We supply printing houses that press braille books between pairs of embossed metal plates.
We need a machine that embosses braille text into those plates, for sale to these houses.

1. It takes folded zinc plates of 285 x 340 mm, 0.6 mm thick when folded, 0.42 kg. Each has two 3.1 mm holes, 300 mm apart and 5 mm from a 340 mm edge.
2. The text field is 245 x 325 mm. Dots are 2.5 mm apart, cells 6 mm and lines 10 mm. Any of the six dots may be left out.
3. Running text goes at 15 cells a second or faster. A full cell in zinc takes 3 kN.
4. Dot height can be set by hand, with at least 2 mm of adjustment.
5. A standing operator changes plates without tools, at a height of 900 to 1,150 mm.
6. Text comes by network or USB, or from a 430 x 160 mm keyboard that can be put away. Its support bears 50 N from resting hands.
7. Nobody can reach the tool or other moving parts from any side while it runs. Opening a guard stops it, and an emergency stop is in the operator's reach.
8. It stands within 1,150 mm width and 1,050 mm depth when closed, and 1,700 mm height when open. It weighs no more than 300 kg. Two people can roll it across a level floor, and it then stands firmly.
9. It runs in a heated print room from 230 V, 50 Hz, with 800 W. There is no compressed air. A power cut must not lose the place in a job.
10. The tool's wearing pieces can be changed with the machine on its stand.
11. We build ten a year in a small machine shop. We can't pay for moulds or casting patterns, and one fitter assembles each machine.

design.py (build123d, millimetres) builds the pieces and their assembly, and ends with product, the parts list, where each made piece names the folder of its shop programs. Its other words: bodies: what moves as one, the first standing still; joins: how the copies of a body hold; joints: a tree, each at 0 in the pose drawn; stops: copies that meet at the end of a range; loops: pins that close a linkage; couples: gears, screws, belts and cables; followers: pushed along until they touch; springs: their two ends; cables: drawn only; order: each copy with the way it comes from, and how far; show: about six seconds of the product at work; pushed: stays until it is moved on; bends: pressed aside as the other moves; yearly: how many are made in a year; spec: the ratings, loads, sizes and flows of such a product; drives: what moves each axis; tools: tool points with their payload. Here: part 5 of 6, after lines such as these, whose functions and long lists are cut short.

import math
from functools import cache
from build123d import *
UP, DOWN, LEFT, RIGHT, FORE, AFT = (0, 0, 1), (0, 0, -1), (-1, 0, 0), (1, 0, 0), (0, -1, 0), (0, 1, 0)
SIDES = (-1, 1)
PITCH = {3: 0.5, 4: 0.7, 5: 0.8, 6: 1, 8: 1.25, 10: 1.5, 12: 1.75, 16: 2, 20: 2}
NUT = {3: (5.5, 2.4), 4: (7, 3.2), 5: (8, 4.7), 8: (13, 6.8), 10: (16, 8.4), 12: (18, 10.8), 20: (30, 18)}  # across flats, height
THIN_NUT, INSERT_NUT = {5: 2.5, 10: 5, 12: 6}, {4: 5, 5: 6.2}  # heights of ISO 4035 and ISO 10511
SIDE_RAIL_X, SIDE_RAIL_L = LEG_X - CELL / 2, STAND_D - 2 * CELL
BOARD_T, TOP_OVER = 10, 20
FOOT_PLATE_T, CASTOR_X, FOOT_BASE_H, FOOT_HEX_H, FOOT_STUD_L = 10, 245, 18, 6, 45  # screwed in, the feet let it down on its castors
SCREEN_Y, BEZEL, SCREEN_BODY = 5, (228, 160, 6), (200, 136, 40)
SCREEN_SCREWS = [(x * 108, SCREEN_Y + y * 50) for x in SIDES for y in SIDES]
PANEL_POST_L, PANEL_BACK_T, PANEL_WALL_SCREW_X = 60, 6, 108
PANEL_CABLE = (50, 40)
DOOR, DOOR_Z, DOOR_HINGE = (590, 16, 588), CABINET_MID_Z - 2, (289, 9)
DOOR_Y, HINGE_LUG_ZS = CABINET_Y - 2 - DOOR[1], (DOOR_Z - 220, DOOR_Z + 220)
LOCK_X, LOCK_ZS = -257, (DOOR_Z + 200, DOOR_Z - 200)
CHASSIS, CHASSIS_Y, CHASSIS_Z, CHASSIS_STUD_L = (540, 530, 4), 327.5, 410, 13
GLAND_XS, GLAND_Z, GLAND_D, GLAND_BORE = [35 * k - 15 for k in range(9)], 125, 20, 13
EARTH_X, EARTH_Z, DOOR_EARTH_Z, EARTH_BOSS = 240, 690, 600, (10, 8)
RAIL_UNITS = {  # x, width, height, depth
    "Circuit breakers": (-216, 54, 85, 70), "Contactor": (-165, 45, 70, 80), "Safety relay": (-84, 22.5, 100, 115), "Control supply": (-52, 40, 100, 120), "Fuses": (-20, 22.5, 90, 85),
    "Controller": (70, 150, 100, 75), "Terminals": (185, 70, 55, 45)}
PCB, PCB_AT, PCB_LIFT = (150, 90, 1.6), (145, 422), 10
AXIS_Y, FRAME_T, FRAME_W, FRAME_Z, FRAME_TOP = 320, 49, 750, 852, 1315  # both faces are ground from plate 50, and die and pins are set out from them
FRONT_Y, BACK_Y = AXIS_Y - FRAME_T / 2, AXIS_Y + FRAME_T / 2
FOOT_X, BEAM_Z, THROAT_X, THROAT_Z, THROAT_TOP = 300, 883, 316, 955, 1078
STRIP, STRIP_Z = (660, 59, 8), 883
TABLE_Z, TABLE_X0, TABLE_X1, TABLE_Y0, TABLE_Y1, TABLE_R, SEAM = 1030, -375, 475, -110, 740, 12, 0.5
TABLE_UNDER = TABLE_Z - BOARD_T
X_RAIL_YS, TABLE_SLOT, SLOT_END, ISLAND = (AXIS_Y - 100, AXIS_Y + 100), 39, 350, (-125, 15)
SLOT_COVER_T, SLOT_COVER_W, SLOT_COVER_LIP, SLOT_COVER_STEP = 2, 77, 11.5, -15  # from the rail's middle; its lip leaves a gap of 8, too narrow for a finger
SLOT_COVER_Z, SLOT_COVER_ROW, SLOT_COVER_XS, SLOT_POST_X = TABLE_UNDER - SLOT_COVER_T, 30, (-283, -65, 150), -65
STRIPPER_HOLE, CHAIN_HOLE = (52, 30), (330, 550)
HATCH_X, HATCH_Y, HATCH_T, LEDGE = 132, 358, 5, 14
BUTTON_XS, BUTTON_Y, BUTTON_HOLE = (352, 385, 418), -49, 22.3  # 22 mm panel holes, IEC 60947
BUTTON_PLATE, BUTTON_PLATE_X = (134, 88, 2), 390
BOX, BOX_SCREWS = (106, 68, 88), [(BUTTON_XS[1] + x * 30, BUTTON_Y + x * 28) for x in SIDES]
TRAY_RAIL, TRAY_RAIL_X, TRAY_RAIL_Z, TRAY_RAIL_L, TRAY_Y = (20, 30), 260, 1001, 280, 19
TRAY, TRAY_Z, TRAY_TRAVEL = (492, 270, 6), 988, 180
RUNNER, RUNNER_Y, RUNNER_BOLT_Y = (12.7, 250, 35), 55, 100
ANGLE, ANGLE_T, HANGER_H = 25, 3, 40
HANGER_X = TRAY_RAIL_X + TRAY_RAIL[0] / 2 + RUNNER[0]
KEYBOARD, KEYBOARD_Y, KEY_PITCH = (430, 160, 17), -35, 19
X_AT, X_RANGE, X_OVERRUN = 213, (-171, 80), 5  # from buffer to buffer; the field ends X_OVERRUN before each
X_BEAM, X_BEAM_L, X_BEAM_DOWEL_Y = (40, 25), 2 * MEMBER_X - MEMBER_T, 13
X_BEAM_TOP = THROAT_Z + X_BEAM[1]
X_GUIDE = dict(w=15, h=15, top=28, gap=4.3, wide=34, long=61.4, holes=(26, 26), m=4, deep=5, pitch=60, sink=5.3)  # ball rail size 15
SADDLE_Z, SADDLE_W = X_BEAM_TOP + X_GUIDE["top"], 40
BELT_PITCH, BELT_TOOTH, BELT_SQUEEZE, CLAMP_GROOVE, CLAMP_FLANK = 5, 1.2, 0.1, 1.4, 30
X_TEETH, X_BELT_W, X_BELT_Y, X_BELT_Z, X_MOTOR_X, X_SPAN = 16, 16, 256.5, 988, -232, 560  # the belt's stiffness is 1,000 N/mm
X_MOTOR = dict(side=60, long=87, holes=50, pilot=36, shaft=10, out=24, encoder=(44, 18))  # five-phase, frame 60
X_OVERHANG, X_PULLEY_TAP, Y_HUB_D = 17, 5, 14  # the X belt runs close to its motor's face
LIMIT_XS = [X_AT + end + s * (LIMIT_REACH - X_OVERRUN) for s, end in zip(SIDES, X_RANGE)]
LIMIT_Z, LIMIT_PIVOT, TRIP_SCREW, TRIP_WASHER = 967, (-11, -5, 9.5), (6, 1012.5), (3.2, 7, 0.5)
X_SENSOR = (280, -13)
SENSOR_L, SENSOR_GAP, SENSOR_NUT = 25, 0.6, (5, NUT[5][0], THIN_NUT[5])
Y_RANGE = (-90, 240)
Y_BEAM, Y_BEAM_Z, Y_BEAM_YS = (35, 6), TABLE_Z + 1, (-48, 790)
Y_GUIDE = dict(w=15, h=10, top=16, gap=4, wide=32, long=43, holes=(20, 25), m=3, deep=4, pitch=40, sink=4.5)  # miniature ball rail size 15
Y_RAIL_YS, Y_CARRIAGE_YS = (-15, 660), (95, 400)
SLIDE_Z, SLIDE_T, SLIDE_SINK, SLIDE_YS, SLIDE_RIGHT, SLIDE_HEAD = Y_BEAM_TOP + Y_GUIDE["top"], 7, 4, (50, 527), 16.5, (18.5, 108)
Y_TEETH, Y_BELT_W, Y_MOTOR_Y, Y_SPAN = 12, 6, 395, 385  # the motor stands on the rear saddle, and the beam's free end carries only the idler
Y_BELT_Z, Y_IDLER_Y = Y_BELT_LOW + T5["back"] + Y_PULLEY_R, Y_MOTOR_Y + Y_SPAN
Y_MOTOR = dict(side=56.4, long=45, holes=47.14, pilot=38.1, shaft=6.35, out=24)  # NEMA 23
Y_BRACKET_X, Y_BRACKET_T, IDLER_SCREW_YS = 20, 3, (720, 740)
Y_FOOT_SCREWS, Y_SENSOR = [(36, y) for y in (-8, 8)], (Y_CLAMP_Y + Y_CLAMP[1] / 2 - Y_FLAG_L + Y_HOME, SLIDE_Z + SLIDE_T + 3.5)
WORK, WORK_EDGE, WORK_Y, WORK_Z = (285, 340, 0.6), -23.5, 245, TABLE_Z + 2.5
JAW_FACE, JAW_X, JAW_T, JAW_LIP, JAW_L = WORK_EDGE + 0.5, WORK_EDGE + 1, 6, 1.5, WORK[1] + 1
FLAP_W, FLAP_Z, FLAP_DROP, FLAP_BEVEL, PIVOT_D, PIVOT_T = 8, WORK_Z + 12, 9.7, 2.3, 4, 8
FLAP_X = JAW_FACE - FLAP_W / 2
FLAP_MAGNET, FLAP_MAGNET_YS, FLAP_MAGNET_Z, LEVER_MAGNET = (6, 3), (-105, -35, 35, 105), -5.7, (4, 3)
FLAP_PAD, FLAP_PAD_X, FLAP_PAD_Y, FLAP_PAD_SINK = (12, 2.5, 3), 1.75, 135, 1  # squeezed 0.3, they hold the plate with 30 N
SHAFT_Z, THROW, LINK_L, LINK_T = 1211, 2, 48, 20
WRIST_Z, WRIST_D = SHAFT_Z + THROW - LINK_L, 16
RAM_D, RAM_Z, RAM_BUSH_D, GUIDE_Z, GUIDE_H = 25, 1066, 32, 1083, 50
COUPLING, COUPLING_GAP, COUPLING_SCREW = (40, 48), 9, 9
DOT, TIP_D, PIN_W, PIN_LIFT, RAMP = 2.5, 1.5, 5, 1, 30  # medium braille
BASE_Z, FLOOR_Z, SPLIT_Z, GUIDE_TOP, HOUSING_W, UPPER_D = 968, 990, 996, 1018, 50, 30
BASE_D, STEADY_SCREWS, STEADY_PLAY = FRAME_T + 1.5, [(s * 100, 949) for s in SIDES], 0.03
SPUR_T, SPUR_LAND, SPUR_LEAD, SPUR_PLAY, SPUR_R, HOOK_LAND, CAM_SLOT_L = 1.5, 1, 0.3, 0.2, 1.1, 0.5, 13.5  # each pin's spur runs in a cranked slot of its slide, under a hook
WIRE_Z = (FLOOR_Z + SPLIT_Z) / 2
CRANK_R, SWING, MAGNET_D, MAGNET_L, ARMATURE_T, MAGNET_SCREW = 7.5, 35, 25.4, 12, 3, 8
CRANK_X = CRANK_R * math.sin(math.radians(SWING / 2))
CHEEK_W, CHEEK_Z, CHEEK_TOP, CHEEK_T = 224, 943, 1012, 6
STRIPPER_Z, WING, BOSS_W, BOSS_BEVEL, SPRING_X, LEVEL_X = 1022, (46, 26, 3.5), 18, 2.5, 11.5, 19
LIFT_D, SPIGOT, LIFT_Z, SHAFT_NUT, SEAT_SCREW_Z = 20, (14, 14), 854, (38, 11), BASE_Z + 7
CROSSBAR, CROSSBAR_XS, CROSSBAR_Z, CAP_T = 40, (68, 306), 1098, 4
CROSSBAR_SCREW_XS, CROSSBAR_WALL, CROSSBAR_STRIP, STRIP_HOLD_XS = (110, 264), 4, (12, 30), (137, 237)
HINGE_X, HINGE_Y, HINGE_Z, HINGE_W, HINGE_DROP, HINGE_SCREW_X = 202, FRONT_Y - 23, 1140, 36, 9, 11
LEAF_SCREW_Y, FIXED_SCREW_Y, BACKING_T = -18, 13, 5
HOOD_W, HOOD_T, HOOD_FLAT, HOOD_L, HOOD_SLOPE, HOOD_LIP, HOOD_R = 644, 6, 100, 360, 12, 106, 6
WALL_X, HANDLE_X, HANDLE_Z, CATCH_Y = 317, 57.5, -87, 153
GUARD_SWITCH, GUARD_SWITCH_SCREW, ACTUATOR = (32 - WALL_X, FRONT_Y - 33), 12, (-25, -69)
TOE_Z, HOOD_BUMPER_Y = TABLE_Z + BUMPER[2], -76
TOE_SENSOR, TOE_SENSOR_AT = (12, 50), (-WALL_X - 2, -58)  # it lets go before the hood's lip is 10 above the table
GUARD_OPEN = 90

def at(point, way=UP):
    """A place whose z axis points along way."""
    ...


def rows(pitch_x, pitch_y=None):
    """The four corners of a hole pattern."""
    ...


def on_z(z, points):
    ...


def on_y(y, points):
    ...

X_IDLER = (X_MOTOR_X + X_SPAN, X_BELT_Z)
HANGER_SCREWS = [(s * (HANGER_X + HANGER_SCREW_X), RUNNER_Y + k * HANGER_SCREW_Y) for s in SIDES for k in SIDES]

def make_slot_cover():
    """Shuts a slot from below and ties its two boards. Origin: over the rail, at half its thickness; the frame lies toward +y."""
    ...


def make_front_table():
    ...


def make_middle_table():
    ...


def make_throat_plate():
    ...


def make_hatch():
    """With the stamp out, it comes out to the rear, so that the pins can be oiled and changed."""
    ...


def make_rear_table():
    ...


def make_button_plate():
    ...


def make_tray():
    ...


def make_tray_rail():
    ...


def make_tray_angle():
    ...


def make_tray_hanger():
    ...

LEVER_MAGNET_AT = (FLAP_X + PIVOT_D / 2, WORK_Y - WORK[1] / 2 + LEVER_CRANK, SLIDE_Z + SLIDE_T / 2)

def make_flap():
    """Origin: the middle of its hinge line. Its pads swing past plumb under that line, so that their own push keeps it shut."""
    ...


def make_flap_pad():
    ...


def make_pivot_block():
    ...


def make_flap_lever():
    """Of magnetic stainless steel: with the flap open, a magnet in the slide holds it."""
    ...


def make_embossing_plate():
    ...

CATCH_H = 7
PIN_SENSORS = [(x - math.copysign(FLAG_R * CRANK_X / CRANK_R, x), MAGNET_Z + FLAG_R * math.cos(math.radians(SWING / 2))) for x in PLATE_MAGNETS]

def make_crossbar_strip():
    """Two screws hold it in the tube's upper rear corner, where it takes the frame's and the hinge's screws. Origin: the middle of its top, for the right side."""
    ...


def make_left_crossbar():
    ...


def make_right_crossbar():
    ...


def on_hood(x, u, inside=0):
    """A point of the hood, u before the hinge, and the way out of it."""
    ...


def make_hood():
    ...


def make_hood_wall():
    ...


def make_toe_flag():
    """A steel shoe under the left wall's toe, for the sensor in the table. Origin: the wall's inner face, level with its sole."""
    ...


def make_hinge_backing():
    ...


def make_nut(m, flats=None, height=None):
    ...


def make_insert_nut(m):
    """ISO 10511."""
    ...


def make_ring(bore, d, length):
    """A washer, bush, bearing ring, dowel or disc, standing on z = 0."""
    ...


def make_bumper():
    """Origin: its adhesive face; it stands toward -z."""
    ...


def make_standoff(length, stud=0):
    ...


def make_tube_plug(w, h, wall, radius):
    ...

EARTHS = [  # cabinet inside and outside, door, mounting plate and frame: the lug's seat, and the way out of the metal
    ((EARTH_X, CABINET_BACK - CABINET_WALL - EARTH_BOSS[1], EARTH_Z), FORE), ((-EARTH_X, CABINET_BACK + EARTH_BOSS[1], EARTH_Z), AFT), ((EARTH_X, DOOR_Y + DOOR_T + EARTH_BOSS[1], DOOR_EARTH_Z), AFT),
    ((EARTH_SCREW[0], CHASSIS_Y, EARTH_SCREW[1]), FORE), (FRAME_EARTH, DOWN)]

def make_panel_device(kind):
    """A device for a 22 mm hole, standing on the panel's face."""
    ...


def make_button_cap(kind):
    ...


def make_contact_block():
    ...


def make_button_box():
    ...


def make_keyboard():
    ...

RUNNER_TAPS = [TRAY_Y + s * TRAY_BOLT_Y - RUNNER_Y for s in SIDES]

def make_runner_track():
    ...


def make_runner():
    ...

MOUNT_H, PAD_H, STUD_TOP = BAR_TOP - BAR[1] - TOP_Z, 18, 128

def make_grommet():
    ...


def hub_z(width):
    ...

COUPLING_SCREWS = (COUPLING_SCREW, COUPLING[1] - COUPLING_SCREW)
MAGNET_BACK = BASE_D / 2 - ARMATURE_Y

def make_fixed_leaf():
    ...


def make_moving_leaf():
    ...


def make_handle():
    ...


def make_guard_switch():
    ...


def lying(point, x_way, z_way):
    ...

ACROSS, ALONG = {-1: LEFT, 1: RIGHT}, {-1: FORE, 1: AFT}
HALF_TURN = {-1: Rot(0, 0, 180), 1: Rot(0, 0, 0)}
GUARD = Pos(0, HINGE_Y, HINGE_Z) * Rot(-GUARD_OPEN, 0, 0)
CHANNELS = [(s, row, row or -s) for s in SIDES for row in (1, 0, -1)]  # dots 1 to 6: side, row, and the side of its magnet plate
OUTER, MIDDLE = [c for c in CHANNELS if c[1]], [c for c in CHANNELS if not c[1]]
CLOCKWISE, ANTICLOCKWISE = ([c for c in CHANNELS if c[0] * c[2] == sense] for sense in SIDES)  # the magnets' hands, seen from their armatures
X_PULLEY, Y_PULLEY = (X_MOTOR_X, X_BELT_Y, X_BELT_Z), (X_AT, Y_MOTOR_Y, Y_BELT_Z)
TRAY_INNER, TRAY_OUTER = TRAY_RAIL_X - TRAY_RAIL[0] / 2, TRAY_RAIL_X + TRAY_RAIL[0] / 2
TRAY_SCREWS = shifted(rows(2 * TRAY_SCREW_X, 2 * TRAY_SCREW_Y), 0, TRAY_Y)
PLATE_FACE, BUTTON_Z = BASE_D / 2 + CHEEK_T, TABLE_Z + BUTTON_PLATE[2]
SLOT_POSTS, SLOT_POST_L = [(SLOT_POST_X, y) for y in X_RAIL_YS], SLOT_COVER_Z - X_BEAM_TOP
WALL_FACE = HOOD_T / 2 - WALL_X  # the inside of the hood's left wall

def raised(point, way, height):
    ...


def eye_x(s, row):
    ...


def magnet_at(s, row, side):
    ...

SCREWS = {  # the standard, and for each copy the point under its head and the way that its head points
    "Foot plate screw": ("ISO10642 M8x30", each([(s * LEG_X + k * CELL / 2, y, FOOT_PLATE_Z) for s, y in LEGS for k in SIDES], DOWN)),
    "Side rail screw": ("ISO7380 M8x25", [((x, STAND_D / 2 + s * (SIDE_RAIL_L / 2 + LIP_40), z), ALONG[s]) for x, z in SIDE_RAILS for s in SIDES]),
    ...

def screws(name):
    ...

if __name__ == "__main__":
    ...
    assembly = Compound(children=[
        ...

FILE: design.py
        *[Pos(X_AT + FLAP_X, WORK_Y + s * (JAW_L + PIVOT_T) / 2, FLAP_Z) * make_pivot_block() for s in SIDES],  # Pivot block
        Pos(X_AT + FLAP_X, WORK_Y, FLAP_Z) * make_flap(),  # Flap-1
        Pos(X_AT + FLAP_X, WORK_Y - WORK[1] / 2, FLAP_Z) * make_flap_lever(),  # Flap lever-1
        at((X_AT + FLAP_X, WORK_Y + WORK[1] / 2 - 11, FLAP_Z), AFT) * make_ring(0, PIVOT_D, 20),  # Flap pin-1
        *[at((X_AT + JAW_FACE, WORK_Y + y, FLAP_Z + FLAP_MAGNET_Z), LEFT) * make_ring(0, *FLAP_MAGNET) for y in FLAP_MAGNET_YS],  # Flap magnet
        *[Pos(X_AT + FLAP_X + FLAP_PAD_X, WORK_Y + s * FLAP_PAD_Y, FLAP_Z - FLAP_DROP + FLAP_PAD_SINK - FLAP_PAD[2]) * make_flap_pad() for s in SIDES],  # Flap pad
        Pos(X_AT, 0, 0) * at(LEVER_MAGNET_AT, RIGHT) * make_ring(0, *LEVER_MAGNET),  # Lever magnet-1
        Pos(X_AT + WORK_EDGE, WORK_Y, WORK_Z) * make_embossing_plate(),  # Embossing plate-1
        Pos(0, 0, TABLE_UNDER) * make_front_table(),  # Front table-1
        Pos(0, 0, TABLE_UNDER) * make_middle_table(),  # Middle table-1
        Pos(0, 0, TABLE_UNDER) * make_throat_plate(),  # Throat plate-1
        Pos(0, 0, TABLE_Z - HATCH_T) * make_hatch(),  # Hatch-1
        Pos(0, 0, TABLE_UNDER) * make_rear_table(),  # Rear table-1
        Pos(*CHAIN_HOLE, TABLE_Z) * make_grommet(),  # Table grommet-1
        *[lying((0, y, SLOT_COVER_Z + SLOT_COVER_T / 2), RIGHT, way) * make_slot_cover() for y, way in zip(X_RAIL_YS, (UP, DOWN))],  # Slot cover
        *[Pos(x, y, X_BEAM_TOP) * make_standoff(SLOT_POST_L, 6) for x, y in SLOT_POSTS],  # Slot post
        *[at((s * WALL_X, HOOD_BUMPER_Y, TABLE_Z), DOWN) * make_bumper() for s in SIDES],  # Hood bumper
        at((*TOE_SENSOR_AT, TABLE_Z - SEAM), DOWN) * make_ring(0, *TOE_SENSOR),  # Toe sensor-1
        at((*TOE_SENSOR_AT, TABLE_UNDER), DOWN) * make_nut(12, height=THIN_NUT[12]),  # Toe sensor nut-1
        Pos(BUTTON_PLATE_X, BUTTON_Y, TABLE_Z) * make_button_plate(),  # Button plate-1
        Pos(BUTTON_XS[0], BUTTON_Y, BUTTON_Z) * make_panel_device("key"),  # Print key-1
        Pos(BUTTON_XS[0], BUTTON_Y, BUTTON_Z) * make_button_cap("key"),  # Print key cap-1
        Pos(BUTTON_XS[1], BUTTON_Y, BUTTON_Z) * make_panel_device("lamp"),  # Lamp-1
        Pos(BUTTON_XS[1], BUTTON_Y, BUTTON_Z) * make_button_cap("lamp"),  # Lamp lens-1
        Pos(BUTTON_XS[2], BUTTON_Y, BUTTON_Z) * make_panel_device("stop"),  # Emergency stop-1
        Pos(BUTTON_XS[2], BUTTON_Y, BUTTON_Z) * make_button_cap("stop"),  # Emergency stop head-1
        Pos(BUTTON_XS[0], BUTTON_Y, TABLE_Z) * make_contact_block(),  # Print key contacts-1
        Pos(BUTTON_XS[1], BUTTON_Y, TABLE_Z) * make_contact_block(),  # Lamp holder-1
        Pos(BUTTON_XS[2], BUTTON_Y, TABLE_Z) * make_contact_block(),  # Emergency stop contacts-1
        Pos(BUTTON_XS[1], BUTTON_Y, TABLE_UNDER) * make_button_box(),  # Button box-1
        *[lying((s * HANGER_X, RUNNER_Y, TABLE_UNDER), ACROSS[s], DOWN) * make_tray_hanger() for s in SIDES],  # Tray hanger
        *[at(p, DOWN) * make_nut(5) for p in on_z(TABLE_UNDER - ANGLE_T, HANGER_SCREWS)],  # Hanger nut
        *[lying((s * TRAY_OUTER, RUNNER_Y, TRAY_RAIL_Z), ACROSS[s], (0, 0, s)) * make_runner_track() for s in SIDES],  # Runner track
        *[lying((s * TRAY_OUTER, RUNNER_Y, TRAY_RAIL_Z), ACROSS[s], (0, 0, s)) * make_runner() for s in SIDES],  # Runner
        *[Pos(s * TRAY_RAIL_X, TRAY_Y, TRAY_RAIL_Z) * make_tray_rail() for s in SIDES],  # Tray rail
        *[lying((s * TRAY_RAIL_X, TRAY_Y - TRAY_RAIL_L / 2, TRAY_RAIL_Z), RIGHT, FORE) * make_tube_plug(*TRAY_RAIL, 2, 1.5) for s in SIDES],  # Tray rail plug
        *[Pos(s * TRAY_INNER, TRAY_Y, TRAY_Z - ANGLE_T) * HALF_TURN[-s] * make_tray_angle() for s in SIDES],  # Tray angle
        Pos(0, TRAY_Y, TRAY_Z) * make_tray(),  # Tray-1
        *[at(p, DOWN) * make_insert_nut(4) for p in on_z(TRAY_Z - ANGLE_T, TRAY_SCREWS)],  # Tray nut
        Pos(0, KEYBOARD_Y, TRAY_Z + TRAY[2]) * make_keyboard(),  # Keyboard-1
        Pos(0, FRONT_Y - CROSSBAR / 2, CROSSBAR_Z) * make_left_crossbar(),  # Left crossbar-1
        Pos(0, FRONT_Y - CROSSBAR / 2, CROSSBAR_Z) * make_right_crossbar(),  # Right crossbar-1
        *[lying((s * x, FRONT_Y - CROSSBAR / 2, CROSSBAR_Z), AFT, ACROSS[s * k]) * make_tube_plug(CROSSBAR, CROSSBAR, CROSSBAR_WALL, 4) for s in SIDES for k, x in zip(SIDES, CROSSBAR_XS)],  # Crossbar plug
        *[Pos(s * sum(CROSSBAR_SCREW_XS) / 2, HINGE_Y + FIXED_SCREW_Y, CROSSBAR_Z + CROSSBAR / 2 - CROSSBAR_WALL) * HALF_TURN[s] * make_crossbar_strip() for s in SIDES],  # Crossbar strip
        Pos(*GUARD_SWITCH, CROSSBAR_Z - CROSSBAR / 2) * make_guard_switch(),  # Guard switch-1
        *[Pos(s * HINGE_X, HINGE_Y, HINGE_Z) * make_fixed_leaf() for s in SIDES],  # Fixed leaf
        *[GUARD * Pos(s * HINGE_X, 0, 0) * make_moving_leaf() for s in SIDES],  # Moving leaf
        *[GUARD * Pos(s * HINGE_X, LEAF_SCREW_Y, -HINGE_DROP - HOOD_T - BACKING_T) * make_hinge_backing() for s in SIDES],  # Hinge backing
        GUARD * make_hood(),  # Hood-1
        *[GUARD * Pos(s * WALL_X, 0, 0) * make_hood_wall() for s in SIDES],  # Hood wall
        GUARD * lying((0, -HOOD_L, HANDLE_Z), RIGHT, FORE) * make_handle(),  # Handle-1
        GUARD * at(*on_hood(0, CATCH_Y)) * make_ring(5, 25, CATCH_H),  # Catch magnet-1
        GUARD * at((WALL_FACE, *ACTUATOR), RIGHT) * make_ring(4, 12, 16),  # Switch actuator-1
        GUARD * Pos(WALL_FACE, TOE_SENSOR_AT[1] - HINGE_Y, TOE_Z - HINGE_Z) * make_toe_flag(),  # Toe flag-1
        *screws("Foot plate screw"),  # Foot plate screw
        *screws("Side rail screw"),  # Side rail screw
        *screws("Cross rail screw"),  # Cross rail screw
        *screws("Outrigger screw"),  # Outrigger screw
        *screws("Stand top screw"),  # Stand top screw
        *screws("Gusset screw"),  # Gusset screw
        *screws("Post foot screw"),  # Post foot screw
        *screws("Post screw"),  # Post screw
        *screws("Panel arm screw"),  # Panel arm screw
        *screws("Panel front screw"),  # Panel front screw
        *screws("Panel back screw"),  # Panel back screw
        *screws("Panel wall screw"),  # Panel wall screw
        *screws("Screen screw"),  # Screen screw
        *screws("Cabinet screw"),  # Cabinet screw
        *screws("Unit screw"),  # Unit screw
        *screws("Top-hat rail screw"),  # Top-hat rail screw
        *screws("Earth screw"),  # Earth screw
        *screws("Board screw"),  # Board screw
        *screws("Frame foot screw"),  # Frame foot screw
        *screws("Foot block screw"),  # Foot block screw
        *screws("Side member screw"),  # Side member screw
        *screws("Plug strip screw"),  # Plug strip screw
        *screws("Head plate screw"),  # Head plate screw
        *screws("Head housing screw"),  # Head housing screw
        *screws("Head cover screw"),  # Head cover screw
        *screws("Cover plug screw"),  # Cover plug screw
        *screws("Strike screw"),  # Strike screw
        *screws("Head sensor screw"),  # Head sensor screw
        *screws("Ram guide screw"),  # Ram guide screw
        *screws("Coupling case screw"),  # Coupling case screw
        *screws("Servo screw"),  # Servo screw
        *screws("Coupling cover screw"),  # Coupling cover screw
        *screws("Coupling screw"),  # Coupling screw
        *screws("Rotor screw"),  # Rotor screw
        *screws("Stamp screw"),  # Stamp screw
        *screws("Stamp guard screw"),  # Stamp guard screw
        *screws("Pin housing screw"),  # Pin housing screw
        *screws("Levelling screw"),  # Levelling screw
        *screws("Seat screw"),  # Seat screw
        *screws("Steady screw"),  # Steady screw
        *screws("Magnet plate screw"),  # Magnet plate screw
        *screws("Magnet screw"),  # Magnet screw
        *screws("Side cover screw"),  # Side cover screw
        *screws("Keeper screw"),  # Keeper screw
        *screws("X beam screw"),  # X beam screw
        *screws("X rail screw"),  # X rail screw
        *screws("Buffer screw"),  # Buffer screw
        *screws("Limit switch screw"),  # Limit switch screw
        *screws("X bracket screw"),  # X bracket screw
        *screws("X motor screw"),  # X motor screw
        *screws("X pulley screw"),  # X pulley screw
        *screws("X guard screw"),  # X guard screw
        *screws("X idler screw"),  # X idler screw
        *screws("Saddle screw"),  # Saddle screw
        *screws("X clamp screw"),  # X clamp screw
        *screws("Trip bar screw"),  # Trip bar screw
        *screws("Y beam screw"),  # Y beam screw
        *screws("Y rail screw"),  # Y rail screw
        *screws("Y stop screw"),  # Y stop screw
        *screws("Y bracket screw"),  # Y bracket screw
        *screws("Y motor screw"),  # Y motor screw
        *screws("Y pulley screw"),  # Y pulley screw
        *screws("Idler bracket screw"),  # Idler bracket screw
        *screws("Y guard screw"),  # Y guard screw
        *screws("Y idler screw"),  # Y idler screw
        *screws("Y slide screw"),  # Y slide screw
        *screws("Jaw screw"),  # Jaw screw
        *screws("Groove plate screw"),  # Groove plate screw
        *screws("Y clamp screw"),  # Y clamp screw
        *screws("Pivot block screw"),  # Pivot block screw
        *screws("Lever screw"),  # Lever screw
        *screws("Table screw"),  # Table screw
        *screws("Slot cover screw"),  # Slot cover screw
        *screws("Slot post screw"),  # Slot post screw
        *screws("Hatch screw"),  # Hatch screw
        *screws("Hanger screw"),  # Hanger screw
        *screws("Button box screw"),  # Button box screw
        *screws("Button plate screw"),  # Button plate screw
        *screws("Tray screw"),  # Tray screw
        *screws("Tray rail screw"),  # Tray rail screw
        *screws("Runner screw"),  # Runner screw
        *screws("Crossbar screw"),  # Crossbar screw
        *screws("Strip screw"),  # Strip screw
        *screws("Guard switch screw"),  # Guard switch screw
        *screws("Fixed leaf screw"),  # Fixed leaf screw
        *screws("Moving leaf screw"),  # Moving leaf screw
        *screws("Hood screw"),  # Hood screw
        *screws("Handle screw"),  # Handle screw
        *screws("Catch screw"),  # Catch screw
        *screws("Actuator screw"),  # Actuator screw
        *screws("Toe flag screw"),  # Toe flag screw
    ])


# ---------------------------------------------------------------- Product
def many(name, count):
    return [f"{name}-{k + 1}" for k in range(count)]


def ones(*names):
    return [f"{name}-1" for name in names]


def all_screws(*names):
    return [copy for name in names for copy in many(name, len(SCREWS[name][1]))]


def made(material, finish, *names, **more):
    return {name: {"folder": name.lower().replace(" ", "_"), "material": material, "finish": finish, **more} for name in names}


def bought(name, material, finish, grams, *threads):
    return {"bought": name, "material": material, "finish": finish, "grams": grams, "threads": sum(threads, [])}


def thread(d, points, length, way=UP, pitch=None, male=False):
    """Threads that start at the points and run against way."""
    return [{"male": male, "d": d, "pitch": pitch or PITCH[d], "from": p, "to": tuple(Vector(p) - Vector(way) * length)} for p in points]


def stud(d, z, length, pitch=None):
    return thread(d, [(0, 0, z)], length, pitch=pitch, male=True)


def bore(d, z, length, pitch=None):
    return thread(d, [(0, 0, z)], length, pitch=pitch)


def earth_thread(place):
    return thread(4, [place[0]], EARTH_BOSS[1], place[1])


ALUMINIUM, PROFILE, STEEL, TOOL_STEEL, STAINLESS, LAMINATE = "aluminium 6061-T6", "aluminium 6063-T6", "mild steel S235", "tool steel O1", "stainless steel 304", "phenolic laminate"
BLUE, GREY, BLACK, ZINC = "#23375a paint", "light grey paint", "black plastic", "zinc steel"
CABINET_UNIT, HINGE_UNIT, RUNNER_UNIT = "sheet steel cabinet 600 x 600 x 350 with door, two cam locks, earth bosses and cut-outs to order", "friction hinge 36 x 58, 4 N m, at least 2.5 N m when worn", "ball-bearing slide 250"
X_GUIDE_UNIT, Y_GUIDE_UNIT = "profile rail and carriage 15, 310 long", "profile rail and two carriages, miniature 15, 675 long"
BEARING_UNIT = "ball bearing 6004-2RS, 20 x 42 x 12, clearance C3"  # both rings are pressed
SERVO_UNIT = "servo motor 230 V 750 W, 2.4 N m, with incremental encoder"
MAGNET_UNITS = [f"rotary solenoid 24 V 10 W, 35 degrees {hand}, with return spring" for hand in ("clockwise", "anticlockwise")]  # the spring, of 7 mN m, draws slide and pin back
X_MOTOR_UNIT, Y_MOTOR_UNIT = "five-phase stepper motor 60 x 87, shaft 10, 48 V 3.8 A, 2.1 N m, with encoder", "stepper motor NEMA 23, 56 x 45, shaft 6.35 x 24, 48 V 2 A, 0.65 N m"
X_IDLER_UNIT, Y_IDLER_UNIT = "idler AT5, 16 teeth, on ball bearings", "idler T5, 12 teeth, on ball bearings"
KEY_UNIT, LAMP_UNIT, STOP_UNIT = "push button 22 mm, 24 V", "signal lamp 22 mm, 24 V 0.5 W", "emergency stop button 22 mm, two channels, 24 V"
PANEL_UNIT, FOOT_UNIT, MOUNT_UNIT = "touch panel 7 inch, 24 V 10 W", "levelling foot 54, M10 x 45", "machine mount 80, M12"
SLOT_NUT = bought("slot nut, slot 8, M6", "steel", ZINC, 8, bore(6, 1.6, 5.2))
GLAND = bought("cable gland M20 x 1.5", "PA6", "grey plastic", 9, stud(GLAND_D, 0, 10, 1.5))
GLAND_NUT = bought("gland lock nut M20 x 1.5", "PA6", "grey plastic", 2, bore(GLAND_D, 6, 6, 1.5))
GROMMET = bought("push-in grommet 16, bore 12", "rubber", "black rubber", 1)
SENSOR = bought("inductive sensor M5 x 0.5, 24 V", "stainless steel", "stainless steel", 4, stud(5, SENSOR_L, SENSOR_L, 0.5))
SWITCH_UNIT, LIMIT_UNIT = "main switch 230 V 16 A, two poles and an auxiliary contact", "microswitch with roller lever, 24 V 5 A"
NECK = stud(22, 0, 14, 1)
LIFT_THREADS = stud(LIFT_D, 0, BASE_Z - THROAT_Z + 5) + stud(LIFT_D, BEAM_Z + 4 - BASE_Z, NUT[20][1] + 7)

PIECES = {
    **made(PROFILE, "aluminium", "Leg", "Plate leg", "Side rail", "Cross rail", "Outrigger", "Post", "Tray rail", "Tray angle", "Tray hanger", "Left crossbar", "Right crossbar"),
    **made(ALUMINIUM, "aluminium", "Foot block", "Throat plate", "Hatch", "Y beam", "Front saddle", "Rear saddle", "X motor bracket", "Y stop",
           "X belt clamp", "Y belt clamp", "Y slide", "Flap", "Head housing", "Head plate", "Ram guide", "Coupling case"),
    **made("aluminium 5052-H32", "aluminium", "Type plate", "Name plate", "Button plate", "Coupling cover", "X belt guard", "Y belt guard", "Y idler bracket"),
    **made("aluminium 5052-H32", BLUE, "Head cover"),
    **made(ALUMINIUM, "aluminium", "Panel back", threads=thread(GLAND_D, on_z(0, [PANEL_CABLE]), PANEL_BACK_T, DOWN, 1.5)),
    **made(LAMINATE, "#2c3a55 plastic", "Stand top"),
    **made(LAMINATE, "#6f94b4 plastic", "Middle table", "Rear table", "Tray"),
    **made(LAMINATE, "#6f94b4 plastic", "Front table", threads=thread(TOE_SENSOR[0], [(*TOE_SENSOR_AT, BOARD_T)], BOARD_T, pitch=1)),
    **made(STEEL, GREY, "Frame", "Side member", "Plug strip"),
    **made(STEEL, "#55596a paint", "Base bar"),
    **made(STEEL, "black paint", "Foot plate", threads=bore(10, FOOT_PLATE_T, FOOT_PLATE_T)),
    **made(STEEL, ZINC, "Crossbar strip", "Rear X beam", "Trip bar", "Strike", "Rotor", "Mounting plate", "Jaw", "Y belt pad", "Toe flag"),
    **made("steel C45", ZINC, "X idler spacer", "Y idler spacer"),
    **made(STEEL, ZINC, "Front X beam", threads=thread(5, [(*X_SENSOR, X_BEAM[1])], 10, pitch=0.5)),
    **made(ALUMINIUM, "aluminium", "Magnet plate", threads=thread(5, on_y(0, PIN_SENSORS), CHEEK_T, AFT, 0.5) + thread(5, on_y(0, STEADY_SCREWS), CHEEK_T, AFT)),
    **made(STAINLESS, "stainless steel", "Y motor bracket", threads=thread(5, [(Y_BRACKET_X, Y_SENSOR[0] - X_RAIL_YS[1], Y_SENSOR[1] - Y_BEAM_Z)], Y_BRACKET_T, LEFT, 0.5)),
    **made(STAINLESS, "stainless steel", "Panel housing", "Panel arm", "Slot cover", "Groove plate", "Outer wire", "Middle wire", "Hinge backing"),
    **made("stainless steel 430", "stainless steel", "Flap lever"),
    **made("brass C360", "brass", "Pivot block", "Wire keeper"),
    **made("alloy steel 42CrMo4", "ground steel", "Eccentric shaft", "Ram"),
    **made("steel C45", "blackened steel", "Link", "Lower pin housing", "Stripper"),
    **made("steel C45", "blackened steel", "Upper pin housing", threads=thread(3, [(s * LEVEL_X, 0, GUIDE_TOP - SPLIT_Z) for s in SIDES], 10)),
    **made("steel C45", "blackened steel", "Elevating screw", threads=LIFT_THREADS),
    **made("steel C45", "blackened steel", "Shaft nut", threads=bore(LIFT_D, SHAFT_NUT[1], SHAFT_NUT[1])),
    **made(TOOL_STEEL, "ground steel", "Stamp", "Wrist pin", "Outer pin", "Middle pin", "Outer slide", "Middle slide"),
    **made("spring steel", "steel", "Stripper spring"),
    **made("PC", "clear", "Hood", "Hood wall", "Front stamp guard", "Rear stamp guard"),
    **made("rubber NBR", "black rubber", "Flap pad"),
    **made("PVC", "dark grey plastic", "Side cover"),
    **made("FR4", "green plastic", "Magnet board"),
    **{name: {"bought": standard} for name, (standard, _) in SCREWS.items()},
    **{name: {"bought": standard} for name, standard in {
        "Foot nut": "ISO4035 M10", "Mounting plate nut": "ISO4032 M8", "Foot block nut": "ISO4032 M8", "Mount nut": "ISO4032 M12", "Hanger nut": "ISO4032 M5", "Levelling nut": "ISO4032 M3", "Mount washer": "ISO7089 M12",
        "Head dowel": "ISO2338 6x20", "Member dowel": "ISO2338 6x20", "Beam dowel": "ISO2338 6x20", "Housing dowel": "ISO2338 4x14", "Case dowel": "ISO2338 4x14",
        "Pin sensor nut": "ISO4035 M5x0.5", "X sensor nut": "ISO4035 M5x0.5", "Margin sensor nut": "ISO4035 M5x0.5", "Toe sensor nut": "ISO4035 M12x1", "Y buffer": "FOOT 10x3", "Hood bumper": "FOOT 10x3",
        "Steady nut": "ISO4035 M5", "Panel arm nut": "ISO7040 M5", "Y idler nut": "ISO7040 M5", "Tray nut": "ISO10511 M4", "Trip bar washer": "ISO7089 M3",
        "Flap pin": "ISO2338 4x20", "Flap magnet": "MAGNET 6x3", "Lever magnet": "MAGNET 4x3"}.items()},
    "Foot base": bought(FOOT_UNIT, "PA6", BLACK, 25),
    "Foot stud": bought(FOOT_UNIT, "steel", ZINC, 35, stud(10, FOOT_BASE_H + FOOT_HEX_H + FOOT_STUD_L, FOOT_STUD_L)),
    "Grooved pin": bought("grooved pin 2 x 4, round head, steel, ISO 8746", "mild steel", ZINC, 0.15),
    "Castor": bought("twin wheel machine castor 50, steel frame, stem M8, 125 kg", "PA6", BLACK, 210, stud(8, 7, 7)),
    "Rail connector": bought("standard connector with lugs against turning, slot 8", "steel", ZINC, 6),
    "Cabinet washer": bought("washer 6.4 x 18 x 2, DIN 7349", "steel", ZINC, 3.5),
    "Castor nut": bought("slot nut, slot 8, M8", "steel", ZINC, 7, bore(8, 1.6, 5.2)),
    "Top nut": SLOT_NUT, "Gusset nut": SLOT_NUT, "Cabinet nut": SLOT_NUT,
    "Outrigger cap": bought("profile cap 80 x 40", "PA6", BLACK, 12),
    "Gusset": bought("angle bracket 40 x 60 for slot 8", "aluminium", "aluminium", 70),
    "Panel standoff": bought("hexagon standoff M3 x 60", "steel", ZINC, 12, bore(3, PANEL_POST_L, 8), bore(3, 8, 8)),
    "Touch panel": bought(PANEL_UNIT, "aluminium", "aluminium", 1300, thread(3, [(x, y - SCREEN_Y, 0) for x, y in SCREEN_SCREWS], 5, DOWN)),
    "Display": bought(PANEL_UNIT, "glass", "white plastic", 70),
    "Panel gland": GLAND, "Cabinet gland": GLAND, "Cabinet gland nut": GLAND_NUT,
    "Cabinet": bought(CABINET_UNIT, "steel", BLUE, 14400, *map(earth_thread, EARTHS[:2])),
    "Cabinet stud": bought(CABINET_UNIT, "steel", ZINC, 30, stud(8, CHASSIS_STUD_L, CHASSIS_STUD_L)),
    "Door": bought(CABINET_UNIT, "steel", BLUE, 6000, earth_thread(EARTHS[2])),
    "Filter fan": bought("filter fan 24 V 4 W, 55 m3/h, for a cut-out of 124", "ABS", "light grey plastic", 450),
    "Outlet filter": bought("outlet filter for a cut-out of 124", "ABS", "light grey plastic", 150),
    "Lock": bought(CABINET_UNIT, "zinc", "light grey plastic", 60),
    "Lock cam": bought(CABINET_UNIT, "zinc", "chrome", 35),
    "Main switch": bought(SWITCH_UNIT, "PA6", "red plastic", 70, NECK),
    "Mains plug": bought("mains plug CEE 7/7, 230 V 16 A", "PVC", BLACK, 50),
    **{name: bought(unit, "PA6", BLACK, 40, bore(22, 0, 14, 1)) for name, unit in (
        ("Main contacts", SWITCH_UNIT), ("Print key contacts", KEY_UNIT), ("Lamp holder", LAMP_UNIT), ("Emergency stop contacts", STOP_UNIT))},
    "Earth lock washer": bought("serrated lock washer DIN 6798 M4", "steel", ZINC, 0.2),
    "Earth lug": bought("ring terminal M4, 2.5 mm2", "copper", "tin", 1),
    "Data socket": bought("panel socket 22 mm for network, serial or USB", "PA6", BLACK, 20, NECK),
    "Data socket nut": bought("panel nut M22 x 1", "PA6", BLACK, 2, bore(22, 5, 5, 1)),
    "Battery unit": bought("uninterruptible power supply 230 V 1000 VA, with remote off", "steel", "dark grey paint", 14000),
    "Transformer": bought("transformer 230 V to 30 V, 630 VA", "steel", "grey paint", 10500),
    "Mains filter": bought("mains filter 230 V 16 A", "steel", ZINC, 450),
    "Servo drive": bought("servo drive 230 V 750 W, 13 A peak, with safe torque off", "aluminium", "dark grey plastic", 1700),
    "X drive": bought("five-phase stepper drive 48 V 4 A, closed loop, with safe torque off", "aluminium", "black paint", 600),
    "Y drive": bought("two-phase stepper drive 48 V 2.5 A, with safe torque off", "aluminium", "black paint", 300),
    "Stepper supply": bought("rectifier unit 48 V 8 A with fuse", "steel", ZINC, 1100),
    "Inrush limiter": bought("inrush current limiter 230 V 16 A, with bypass relay", "PA6", "grey plastic", 300),
    "Circuit breakers": bought("circuit breakers 230 V, 16 A and 6 A", "PA6", "light grey plastic", 360),
    "Contactor": bought("contactor 230 V 16 A, coil 24 V, with mirror contact", "PA6", "grey plastic", 450),

    "Safety relay": bought("safety relay 24 V, three inputs of two channels, instant and delayed outputs", "PA6", "yellow plastic", 200),
    "Control supply": bought("power supply 230 V to 24 V 10 A", "aluminium", "aluminium", 900),
    "Fuses": bought("fuse block 24 V, five ways: 4 A, 2 A and three of 1 A", "PA6", "grey plastic", 110),
    "Controller": bought("programmable controller 24 V 15 W, 16 inputs, 16 outputs, three axes", "PC", "light grey plastic", 700),
    "Terminals": bought("terminal blocks 2.5 mm2, 14 poles", "PA6", "grey plastic", 150),
    "Top-hat rail": bought("top-hat rail 35 x 7.5, EN 60715", "steel", ZINC, 170),
    "Duct": bought("wiring duct 40 x 60", "PVC", "grey plastic", 220),
    "Lock nut": bought("hexagon nut M20 x 2, ISO 8673", "steel", ZINC, 64, bore(LIFT_D, NUT[LIFT_D][1], NUT[LIFT_D][1])),
    "Board standoff": bought("hexagon standoff M3 x 10, male and female", "brass", "brass", 2, bore(3, PCB_LIFT, 8), stud(3, 0, 6)),
    "Mount pad": bought(MOUNT_UNIT, "rubber", "black rubber", 90),
    "Mount bell": bought(MOUNT_UNIT, "steel", ZINC, 420, stud(12, STUD_TOP, STUD_TOP - MOUNT_H)),
    "Bar sleeve": bought("spacer sleeve 13 x 22 x 32", "steel", ZINC, 62),
    "Bar plug": bought("tube plug 80 x 40", "HDPE", BLACK, 15),
    "Tray rail plug": bought("tube plug 30 x 20", "HDPE", BLACK, 4),
    "Crossbar plug": bought("tube plug 40 x 40", "HDPE", BLACK, 7),
    "Lifting eye": bought("lifting eye bolt DIN 580 M16", "steel", ZINC, 280, stud(16, 0, 27)),
    "Socket": bought("panel socket M12 x 1, 8 poles, 24 V 2 A", "brass", "nickel", 15, stud(12, 0, STRIP[2] + 8, 1)),
    "Grommet": GROMMET, "Table grommet": GROMMET,
    "Plug": bought("angled plug M12 x 1, 8 poles, 24 V 2 A", "TPU", BLACK, 20, bore(12, 8.5, 8.5, 1)),
    "Head sensor": bought("inductive sensor 28 x 12 x 8, 24 V", "PA6", BLACK, 8),
    "Bearing outer ring": bought(BEARING_UNIT, "bearing steel", "steel", 50),
    "Bearing inner ring": bought(BEARING_UNIT, "bearing steel", "steel", 19),
    "Needle bearing": bought("needle bearing HK2520", "bearing steel", "steel", 33),
    "Wrist bush": bought("wrapped composite bush 16 x 18 x 20, steel with PTFE lining, runs dry, ISO 3547", "steel", "steel", 8),
    "Grease nipple": bought("flush grease nipple DIN 3405, to drive in, 5", "steel", ZINC, 0.9),
    "Guide pin": bought("hardened dowel pin 4 m6 x 20, steel, ISO 8734", "bearing steel", "ground steel", 1.97),
    "Locating pin": bought("self-clinching locating pin 3, tapered", "stainless steel", "stainless steel", 0.25),
    "Slot post": bought("hexagon standoff M3 x 38, male and female", "steel", ZINC, 7.7, bore(3, SLOT_POST_L, 8), stud(3, 0, 6)),
    "Ram bush": bought("oil-filled sintered bush 25 x 32 x 50, ISO 2795", "sintered bronze", "bronze", 105),
    "Coupling": bought("bellows coupling 40 x 48, bores 14 and 19, 15 N m", "aluminium", "aluminium", 130, thread(6, [(COUPLING[0] / 2, 0, z) for z in COUPLING_SCREWS], 10.5, RIGHT)),
    "Servo": bought(SERVO_UNIT, "aluminium", "black paint", 2900),
    "Servo shaft": bought(SERVO_UNIT, "steel", "ground steel", 120),
    **{name: bought(unit, "steel", ZINC, 35, thread(3, [(s * MAGNET_SCREW, 0, MAGNET_BACK) for s in SIDES], 5)) for name, unit in zip(("Rotary magnet", "Anticlockwise magnet"), MAGNET_UNITS)},
    **{name: bought(unit, "steel", ZINC, 10) for name, unit in zip(("Armature", "Anticlockwise armature"), MAGNET_UNITS)},
    "Pin sensor": SENSOR, "X sensor": SENSOR, "Margin sensor": SENSOR,
    "Toe sensor": bought("inductive safety sensor M12 x 1, 24 V, two channels, lets go by 6", "stainless steel", "stainless steel", 30, stud(TOE_SENSOR[0], TOE_SENSOR[1], TOE_SENSOR[1], 1)),
    "X rail": bought(X_GUIDE_UNIT, "bearing steel", "ground steel", 450),
    "X carriage": bought(X_GUIDE_UNIT, "bearing steel", "ground steel", 180, thread(4, on_z(X_GUIDE["top"], rows(*X_GUIDE["holes"])), X_GUIDE["deep"])),
    "Y rail": bought(Y_GUIDE_UNIT, "bearing steel", "ground steel", 700),
    "Y carriage": bought(Y_GUIDE_UNIT, "bearing steel", "ground steel", 60, thread(3, on_z(Y_GUIDE["top"], rows(*Y_GUIDE["holes"])), Y_GUIDE["deep"])),
    "Buffer": bought("polyurethane buffer 14 x 20 with steel washer", "TPU", BLACK, 4),
    "Limit switch": bought(LIMIT_UNIT, "PA6", BLACK, 7),
    "Limit lever": bought(LIMIT_UNIT, "stainless steel", "stainless steel", 1),
    "X motor": bought(X_MOTOR_UNIT, "steel", "black paint", 1350),
    "X motor shaft": bought(X_MOTOR_UNIT, "steel", "ground steel", 26),
    "Y motor": bought(Y_MOTOR_UNIT, "steel", "black paint", 520),
    "Y motor shaft": bought(Y_MOTOR_UNIT, "steel", "ground steel", 10),
    "X pulley": bought("timing pulley AT5, 16 teeth, without hub, bore 10", "aluminium", "aluminium", 20,
                       *[thread(4, [raised((0, 0, 0), way, X_MOTOR["shaft"] / 2 + X_PULLEY_TAP)], X_PULLEY_TAP, way) for way in (RIGHT, AFT)]),
    "Y pulley": bought("timing pulley T5, 12 teeth, bore 6.35", "aluminium", "aluminium", 10, thread(3, [(Y_HUB_D / 2, 0, hub_z(Y_BELT_W))], (Y_HUB_D - Y_MOTOR["shaft"]) / 2, RIGHT)),
    "X idler": bought(X_IDLER_UNIT, "aluminium", "aluminium", 18),
    "X idler race": bought(X_IDLER_UNIT, "bearing steel", "steel", 13),
    "Y idler": bought(Y_IDLER_UNIT, "aluminium", "aluminium", 6),
    "Y idler race": bought(Y_IDLER_UNIT, "bearing steel", "steel", 3),
    "X belt": {**bought("timing belt AT5 with steel cords, 16 wide, endless, 1200 long", "rubber", "black rubber", 66), "flexible": True},
    "Y belt": {**bought("timing belt T5, 6 wide, endless, 830 long", "rubber", "black rubber", 12), "flexible": True},
    "Print key": bought(KEY_UNIT, "zinc", "chrome", 25, NECK),
    "Print key cap": bought(KEY_UNIT, "PA6", "white plastic", 2),
    "Lamp": bought(LAMP_UNIT, "PA6", "green plastic", 12, NECK),
    "Lamp lens": bought(LAMP_UNIT, "PC", "green plastic", 4),
    "Emergency stop": bought(STOP_UNIT, "zinc", "chrome", 25, NECK),
    "Emergency stop head": bought(STOP_UNIT, "PA6", "red plastic", 12),
    "Button box": bought("control station box 106 x 68 x 88 with cable gland", "PC", "light grey plastic", 130, thread(4, [(x - BUTTON_XS[1], y - BUTTON_Y, 0) for x, y in BOX_SCREWS], 12)),
    "Runner track": bought(RUNNER_UNIT, "steel", ZINC, 150, thread(4, [(RUNNER[0], s * RUNNER_BOLT_Y, 0) for s in SIDES], 2.5, RIGHT)),
    "Runner": bought(RUNNER_UNIT, "steel", ZINC, 130, thread(4, [(0, y, 0) for y in RUNNER_TAPS], 5, LEFT)),
    "Embossing plate": {**bought("folded zinc embossing plate 285 x 340 x 0.6", "zinc", ZINC, 415), "prop": True, "flexible": True},
    "Keyboard": bought("USB keyboard 5 V", "ABS", BLACK, 550),
    "Guard switch": bought("coded magnetic safety switch 24 V, two channels", "PA6", "light grey plastic", 15),
    "Switch actuator": bought("coded magnet 12 x 16, M4", "PA6", "light grey plastic", 7, bore(4, 16, 16)),
    "Fixed leaf": bought(HINGE_UNIT, "zinc", "black paint", 40),
    "Moving leaf": bought(HINGE_UNIT, "zinc", "black paint", 55),
    "Handle": bought("bow handle 115, M6", "PA6", BLACK, 35, thread(6, [(s * HANDLE_X, 0, 0) for s in SIDES], 13, DOWN)),
    "Catch magnet": bought("pot magnet 25 x 7, M5, 40 N", "steel", ZINC, 22, bore(5, CATCH_H, CATCH_H)),
}

DOT_NUMBERS = range(1, len(CHANNELS) + 1)


def of_dot(n, part):
    """The pin, slide or wire of a dot."""
    channel = CHANNELS[n - 1]
    return f"Outer {part}-{OUTER.index(channel) + 1}" if channel in OUTER else f"Middle {part}-{MIDDLE.index(channel) + 1}"


def magnet_of(n):
    """The case and the armature of a dot."""
    channel = CHANNELS[n - 1]
    if channel in CLOCKWISE:
        return [f"{name}-{CLOCKWISE.index(channel) + 1}" for name in ("Rotary magnet", "Armature")]
    return [f"Anticlockwise {name}-{ANTICLOCKWISE.index(channel) + 1}" for name in ("magnet", "armature")]


def on_plate(side):
    """The dots whose magnets sit on the front or the rear plate."""
    return [n for n in DOT_NUMBERS if CHANNELS[n - 1][2] == side]


BODIES = {
    "stand": ["Frame-1"],
    "x carriage": ones("Front saddle", "Rear saddle", "X belt clamp", "Trip bar", "Y beam", "Y rail", "Y motor bracket", "Y motor", "Y idler bracket", "Y idler race", "Y idler spacer", "Y idler nut",
                       "Y belt", "Y belt guard", "Margin sensor", "Margin sensor nut") + [copy for name in ("X carriage", "Y stop", "Y buffer", "Trip bar washer") for copy in many(name, 2)]
    + all_screws("Y guard screw", "Saddle screw", "X clamp screw", "Trip bar screw", "Y beam screw", "Y rail screw", "Y stop screw", "Y bracket screw", "Y motor screw", "Idler bracket screw", "Y idler screw"),
    "y slide": many("Y carriage", 2) + many("Locating pin", 2) + many("Pivot block", 2) + ones("Y slide", "Groove plate", "Y belt clamp", "Y belt pad", "Lever magnet", "Jaw", "Embossing plate")
    + all_screws("Y slide screw", "Jaw screw", "Groove plate screw", "Y clamp screw", "Pivot block screw"),
    "flap": ones("Flap", "Flap lever", "Flap pin", "Lever screw") + many("Flap magnet", len(FLAP_MAGNET_YS)) + many("Flap pad", 2),
    "x pulley": ones("X motor shaft", "X pulley") + all_screws("X pulley screw"), "x idler": ["X idler-1"],
    "y pulley": ones("Y motor shaft", "Y pulley", "Y pulley screw"), "y idler": ["Y idler-1"],
    "eccentric": ones("Eccentric shaft", "Grease nipple", "Rotor", "Rotor screw", "Coupling", "Servo shaft") + many("Bearing inner ring", 2) + all_screws("Coupling screw"),
    "link": ones("Link", "Needle bearing", "Wrist bush"),
    "ram": ones("Ram", "Wrist pin", "Stamp", "Stamp screw"),
    "shaft nut": ["Shaft nut-1"], "lock nut": ["Lock nut-1"], "limit 1": ["Limit lever-1"], "limit 2": ["Limit lever-2"],
    "pin unit": ones("Elevating screw", "Lower pin housing", "Upper pin housing") + many("Steady nut", 4) + [magnet_of(n)[0] for n in DOT_NUMBERS] + many("Pin sensor", 6) + many("Pin sensor nut", 6)
    + [copy for name in ("Housing dowel", "Stripper spring", "Levelling nut", "Magnet plate", "Side cover", "Wire keeper") for copy in many(name, 2)]
    + all_screws("Pin housing screw", "Levelling screw", "Seat screw", "Steady screw", "Magnet plate screw", "Magnet screw", "Side cover screw", "Keeper screw"),
    "stripper": ["Stripper-1"] + many("Guide pin", 2),
    **{f"armature {n}": [magnet_of(n)[1]] for n in DOT_NUMBERS},
    **{f"{part} {n}": [of_dot(n, part)] for n in DOT_NUMBERS for part in ("wire", "slide", "pin")},
    "guard": ones("Hood", "Handle", "Catch magnet", "Switch actuator", "Toe flag") + many("Hood wall", 2) + many("Moving leaf", 2) + many("Hinge backing", 2)
    + all_screws("Moving leaf screw", "Hood screw", "Handle screw", "Catch screw", "Actuator screw", "Toe flag screw"),
    "tray": ones("Tray", "Keyboard") + many("Tray nut", 4) + [copy for name in ("Runner", "Tray rail", "Tray rail plug", "Tray angle") for copy in many(name, 2)] + all_screws("Tray screw", "Tray rail screw"),
    "door": ["Door-1", "Earth lock washer-3", "Earth lug-3", "Earth screw-3"] + many("Lock", 2), "upper cam": ["Lock cam-1"], "lower cam": ["Lock cam-2"],
}

RAIL_COPIES = ones(*RAIL_UNITS) + ["Contactor-2"]
JOINS = [
    *[[f"Bar plug-{k + 1}", f"Base bar-{k // 2 + 1}", "press"] for k in range(4)],
    *[[f"Crossbar plug-{k + 1}", f"{('Left', 'Right')[k // 2]} crossbar-1", "press"] for k in range(4)],
    *[[copy, "Frame-1", "press"] for copy in many("Head dowel", 4) + many("Member dowel", 4)],
    *[[copy, f"Side member-{(1, 3, 2, 4)[k // 2]}", "press"] for k, copy in enumerate(many("Beam dowel", 8))],
    *[[f"{a}-{k}", b.format(k), how] for k in (1, 2) for a, b, how in (
        ("Tray rail plug", "Tray rail-{}", "press"), ("Housing dowel", "Lower pin housing-1", "press"), ("Locating pin", "Jaw-1", "press"), ("Grooved pin", "Plate leg-1", "press"),
        ("Bearing inner ring", "Eccentric shaft-1", "press"), ("Grommet", "Plug strip-1", "press"), ("Case dowel", "Head plate-1", "press"), ("Guide pin", "Stripper-1", "press"),
        ("Flap pad", "Flap-1", "glue"), ("Y buffer", "Y stop-{}", "glue"), ("Hood bumper", "Front table-1", "glue"))],
    *[[f"{a}-1", f"{b}-1", "press"] for a, b in (("Outrigger cap", "Outrigger"), ("Bearing outer ring", "Head housing"), ("Needle bearing", "Link"), ("Wrist bush", "Link"), ("Wrist pin", "Ram"),
                                                 ("Ram bush", "Ram guide"), ("Flap pin", "Flap"), ("Table grommet", "Rear table"), ("Grease nipple", "Eccentric shaft"))],
    ["Bearing outer ring-2", "Head plate-1", "press"], ["Name plate-1", "Head cover-1", "glue"], ["Lever magnet-1", "Y slide-1", "glue"], ["Keyboard-1", "Tray-1", "rests"],
    ["Display-1", "Touch panel-1", "glue"], ["Filter fan-1", "Cabinet-1", "snap"], ["Outlet filter-1", "Cabinet-1", "snap"],
    *[[copy, "Flap-1", "glue"] for copy in many("Flap magnet", len(FLAP_MAGNET_YS))],
    *[[copy, "Stand top-1", "rests"] for copy in many("Mount pad", 4)],
    *[[copy, "Top-hat rail-1", "snap"] for copy in RAIL_COPIES],
]


def joint(name, kind, on, moves, point, axis, travel=None, **more):
    return {"name": name, "type": kind, "on": on, "moves": moves, "at": point, "axis": axis, **({"range": travel} if travel else {}), **more}


def dot_joints(n):
    s, row, side = channel = CHANNELS[n - 1]
    x, y, _ = magnet_at(*channel)
    return [joint(f"magnet {n}", "hinge", "pin unit", f"armature {n}", magnet_at(*channel), ALONG[-s], (0, SWING)),
            joint(f"wire {n}", "hinge", f"armature {n}", f"wire {n}", (x + s * CRANK_X, y + side, WIRE_Z), AFT),
            joint(f"slide {n}", "slide", "pin unit", f"slide {n}", (s * HOUSING_W / 4, AXIS_Y + row * DOT, WIRE_Z), ACROSS[-s], (0, 2 * CRANK_X)),
            joint(f"pin {n}", "slide", "pin unit", f"pin {n}", (s * DOT / 2, AXIS_Y + row * DOT, GUIDE_TOP - 10), UP, (0, PIN_LIFT + SPUR_PLAY))]


DOT_RANGE, UNLOCKED = (THROAT_Z + SHAFT_NUT[1] - BASE_Z, 0.5), -180
FLAP_OPEN, DOOR_OPEN, LOCK_TURN = 90, 100, 90
JOINTS = [
    joint("x", "slide", "stand", "x carriage", (X_AT, X_RAIL_YS[0], SADDLE_Z), RIGHT, X_RANGE),
    joint("y", "slide", "x carriage", "y slide", (X_AT, Y_CARRIAGE_YS[0], SLIDE_Z), AFT, Y_RANGE),
    joint("x motor", "hinge", "stand", "x pulley", X_PULLEY, AFT),
    joint("x idler", "hinge", "stand", "x idler", (X_IDLER[0], X_BELT_Y, X_BELT_Z), AFT),
    joint("y motor", "hinge", "x carriage", "y pulley", Y_PULLEY, RIGHT),
    joint("y idler", "hinge", "x carriage", "y idler", (X_AT, Y_IDLER_Y, Y_BELT_Z), RIGHT),
    *[joint(f"limit {k}", "hinge", "stand", f"limit {k}", Vector(x, X_RAIL_YS[0] - X_BEAM[0] / 2, LIMIT_Z) + Vector(LIMIT_PIVOT), AFT, (0, 10)) for k, x in enumerate(LIMIT_XS, 1)],
    joint("flap", "hinge", "y slide", "flap", (X_AT + FLAP_X, WORK_Y, FLAP_Z), AFT, (0, FLAP_OPEN), holds_by=["Flap magnet-1", "Jaw-1"]),
    joint("stamp", "hinge", "stand", "eccentric", (0, AXIS_Y, SHAFT_Z), AFT),
    joint("link", "hinge", "eccentric", "link", (0, AXIS_Y, SHAFT_Z + THROW), AFT),
    joint("ram", "slide", "stand", "ram", (0, AXIS_Y, GUIDE_Z + GUIDE_H / 2), UP, (-2 * THROW, 0)),
    joint("dot height", "slide", "stand", "pin unit", (0, AXIS_Y, (BEAM_Z + THROAT_Z) / 2), UP, DOT_RANGE, after={"lock nut": UNLOCKED}),
    joint("shaft nut", "screw", "pin unit", "shaft nut", (0, AXIS_Y, THROAT_Z), UP, [-360 * end / PITCH[LIFT_D] for end in DOT_RANGE[::-1]], pitch=PITCH[LIFT_D], after={"lock nut": UNLOCKED},
          holds_by=["Shaft nut-1", "Frame-1"]),
    joint("lock nut", "screw", "pin unit", "lock nut", (0, AXIS_Y, BEAM_Z), UP, (UNLOCKED, 0), pitch=PITCH[LIFT_D], holds_by=["Lock nut-1", "Frame-1"]),
    joint("stripper", "slide", "pin unit", "stripper", (0, AXIS_Y, STRIPPER_Z), UP, (-PIN_LIFT, 0)),
    *[j for n in DOT_NUMBERS for j in dot_joints(n)],
    joint("guard", "hinge", "stand", "guard", (0, HINGE_Y, HINGE_Z), RIGHT, (0, GUARD_OPEN), holds_by=["Fixed leaf-1", "Moving leaf-1"]),  # 8 N m of friction, and 5 when worn, against 4.6 of weight
    joint("tray", "slide", "stand", "tray", (0, RUNNER_Y, TRAY_RAIL_Z), FORE, (0, TRAY_TRAVEL)),
    joint("door", "hinge", "stand", "door", (*DOOR_HINGE, DOOR_Z), UP, (0, DOOR_OPEN), lifts_off=True),
    *[joint(name, "hinge", "door", name, (LOCK_X, DOOR_Y, z), FORE, (0, LOCK_TURN)) for name, z in zip(("upper cam", "lower cam"), LOCK_ZS)],
]
STOPS = [{"joint": name, "at": end, "between": pair} for name, end, *pair in (
    ("x", X_RANGE[0], "X carriage-1", "Buffer-1"), ("x", X_RANGE[1], "X carriage-1", "Buffer-2"), ("y", Y_RANGE[0], "Y carriage-1", "Y buffer-1"), ("y", Y_RANGE[1], "Y carriage-2", "Y buffer-2"),
    ("guard", 0, "Catch magnet-1", "Strike-1"), ("guard", GUARD_OPEN, "Hood wall-1", "Hood bumper-1"), ("stripper", 0, "Stripper-1", "Levelling screw-1"),
    ("flap", 0, "Flap-1", "Jaw-1"), ("flap", FLAP_OPEN, "Flap lever-1", "Lever magnet-1"),
    ("tray", 0, "Runner-1", "Runner track-1"), ("tray", TRAY_TRAVEL, "Runner-1", "Runner track-1"))]
LOOPS = [{"between": ["link", "ram"], "at": (0, AXIS_Y, WRIST_Z), "axis": AFT},
         *[{"between": [f"wire {n}", f"slide {n}"], "at": (eye_x(s, row), AXIS_Y + row * DOT, WIRE_Z), "axis": AFT} for n, (s, row, _) in zip(DOT_NUMBERS, CHANNELS)]]
COUPLES = [
    {"follows": "x motor", "drive": "x", "ratio": 360 / (X_TEETH * BELT_PITCH), "between": ["X pulley-1", "X belt clamp-1"], "belt": "X belt-1"},
    {"follows": "x idler", "drive": "x motor", "between": ["X idler-1", "X pulley-1"], "belt": "X belt-1"},
    {"follows": "y motor", "drive": "y", "ratio": 360 / (Y_TEETH * BELT_PITCH), "between": ["Y pulley-1", "Y belt clamp-1"], "belt": "Y belt-1"},
    {"follows": "y idler", "drive": "y motor", "between": ["Y idler-1", "Y pulley-1"], "belt": "Y belt-1"},
]
DRIVES = [
    {"joint": "x", "by": ["X motor-1", "X motor shaft-1"], "rated": 140, "peak": 165, "speed": 400},
    {"joint": "y", "by": ["Y motor-1", "Y motor shaft-1"], "rated": 45, "peak": 68, "speed": 100},
    {"joint": "stamp", "by": ["Servo-1", "Servo shaft-1"], "rated": 2.4, "peak": 7.2, "speed": 6480},
    *[{"joint": f"magnet {n}", "by": magnet_of(n), "rated": 0.02, "peak": 0.02, "speed": 3500} for n in DOT_NUMBERS],
]


def put(copies, way=UP, travel=60):
    return {"put": [copies] if isinstance(copies, str) else copies, "from": way, "travel": travel}


def led(copies, *moves):
    """The moves lead from the place outward."""
    return {"put": [copies] if isinstance(copies, str) else copies, "path": moves}


def start(*copies):
    return {"put": list(copies)}


def screwed(name, *numbers):
    """One step for each way that these screws go in."""
    standard, places = SCREWS[name]
    ways = {}
    for k, (_, way) in enumerate(places, 1):
        if k in numbers or not numbers:
            ways.setdefault(way, []).append(f"{name}-{k}")
    return [put(copies, way, int(standard.split("x")[1]) + 2) for way, copies in ways.items()]


def both(name, ways=(FORE, AFT), travel=60):
    return [put(f"{name}-{k}", way, travel) for k, way in enumerate(ways, 1)]


def group(name, *steps):
    return {"group": name, "steps": list(steps)}


def side_rail(k, *nuts):
    return [*[put(nut, AFT, SIDE_RAIL_L) for nut in nuts], *screwed("Side rail screw", 2 * k - 1, 2 * k)]
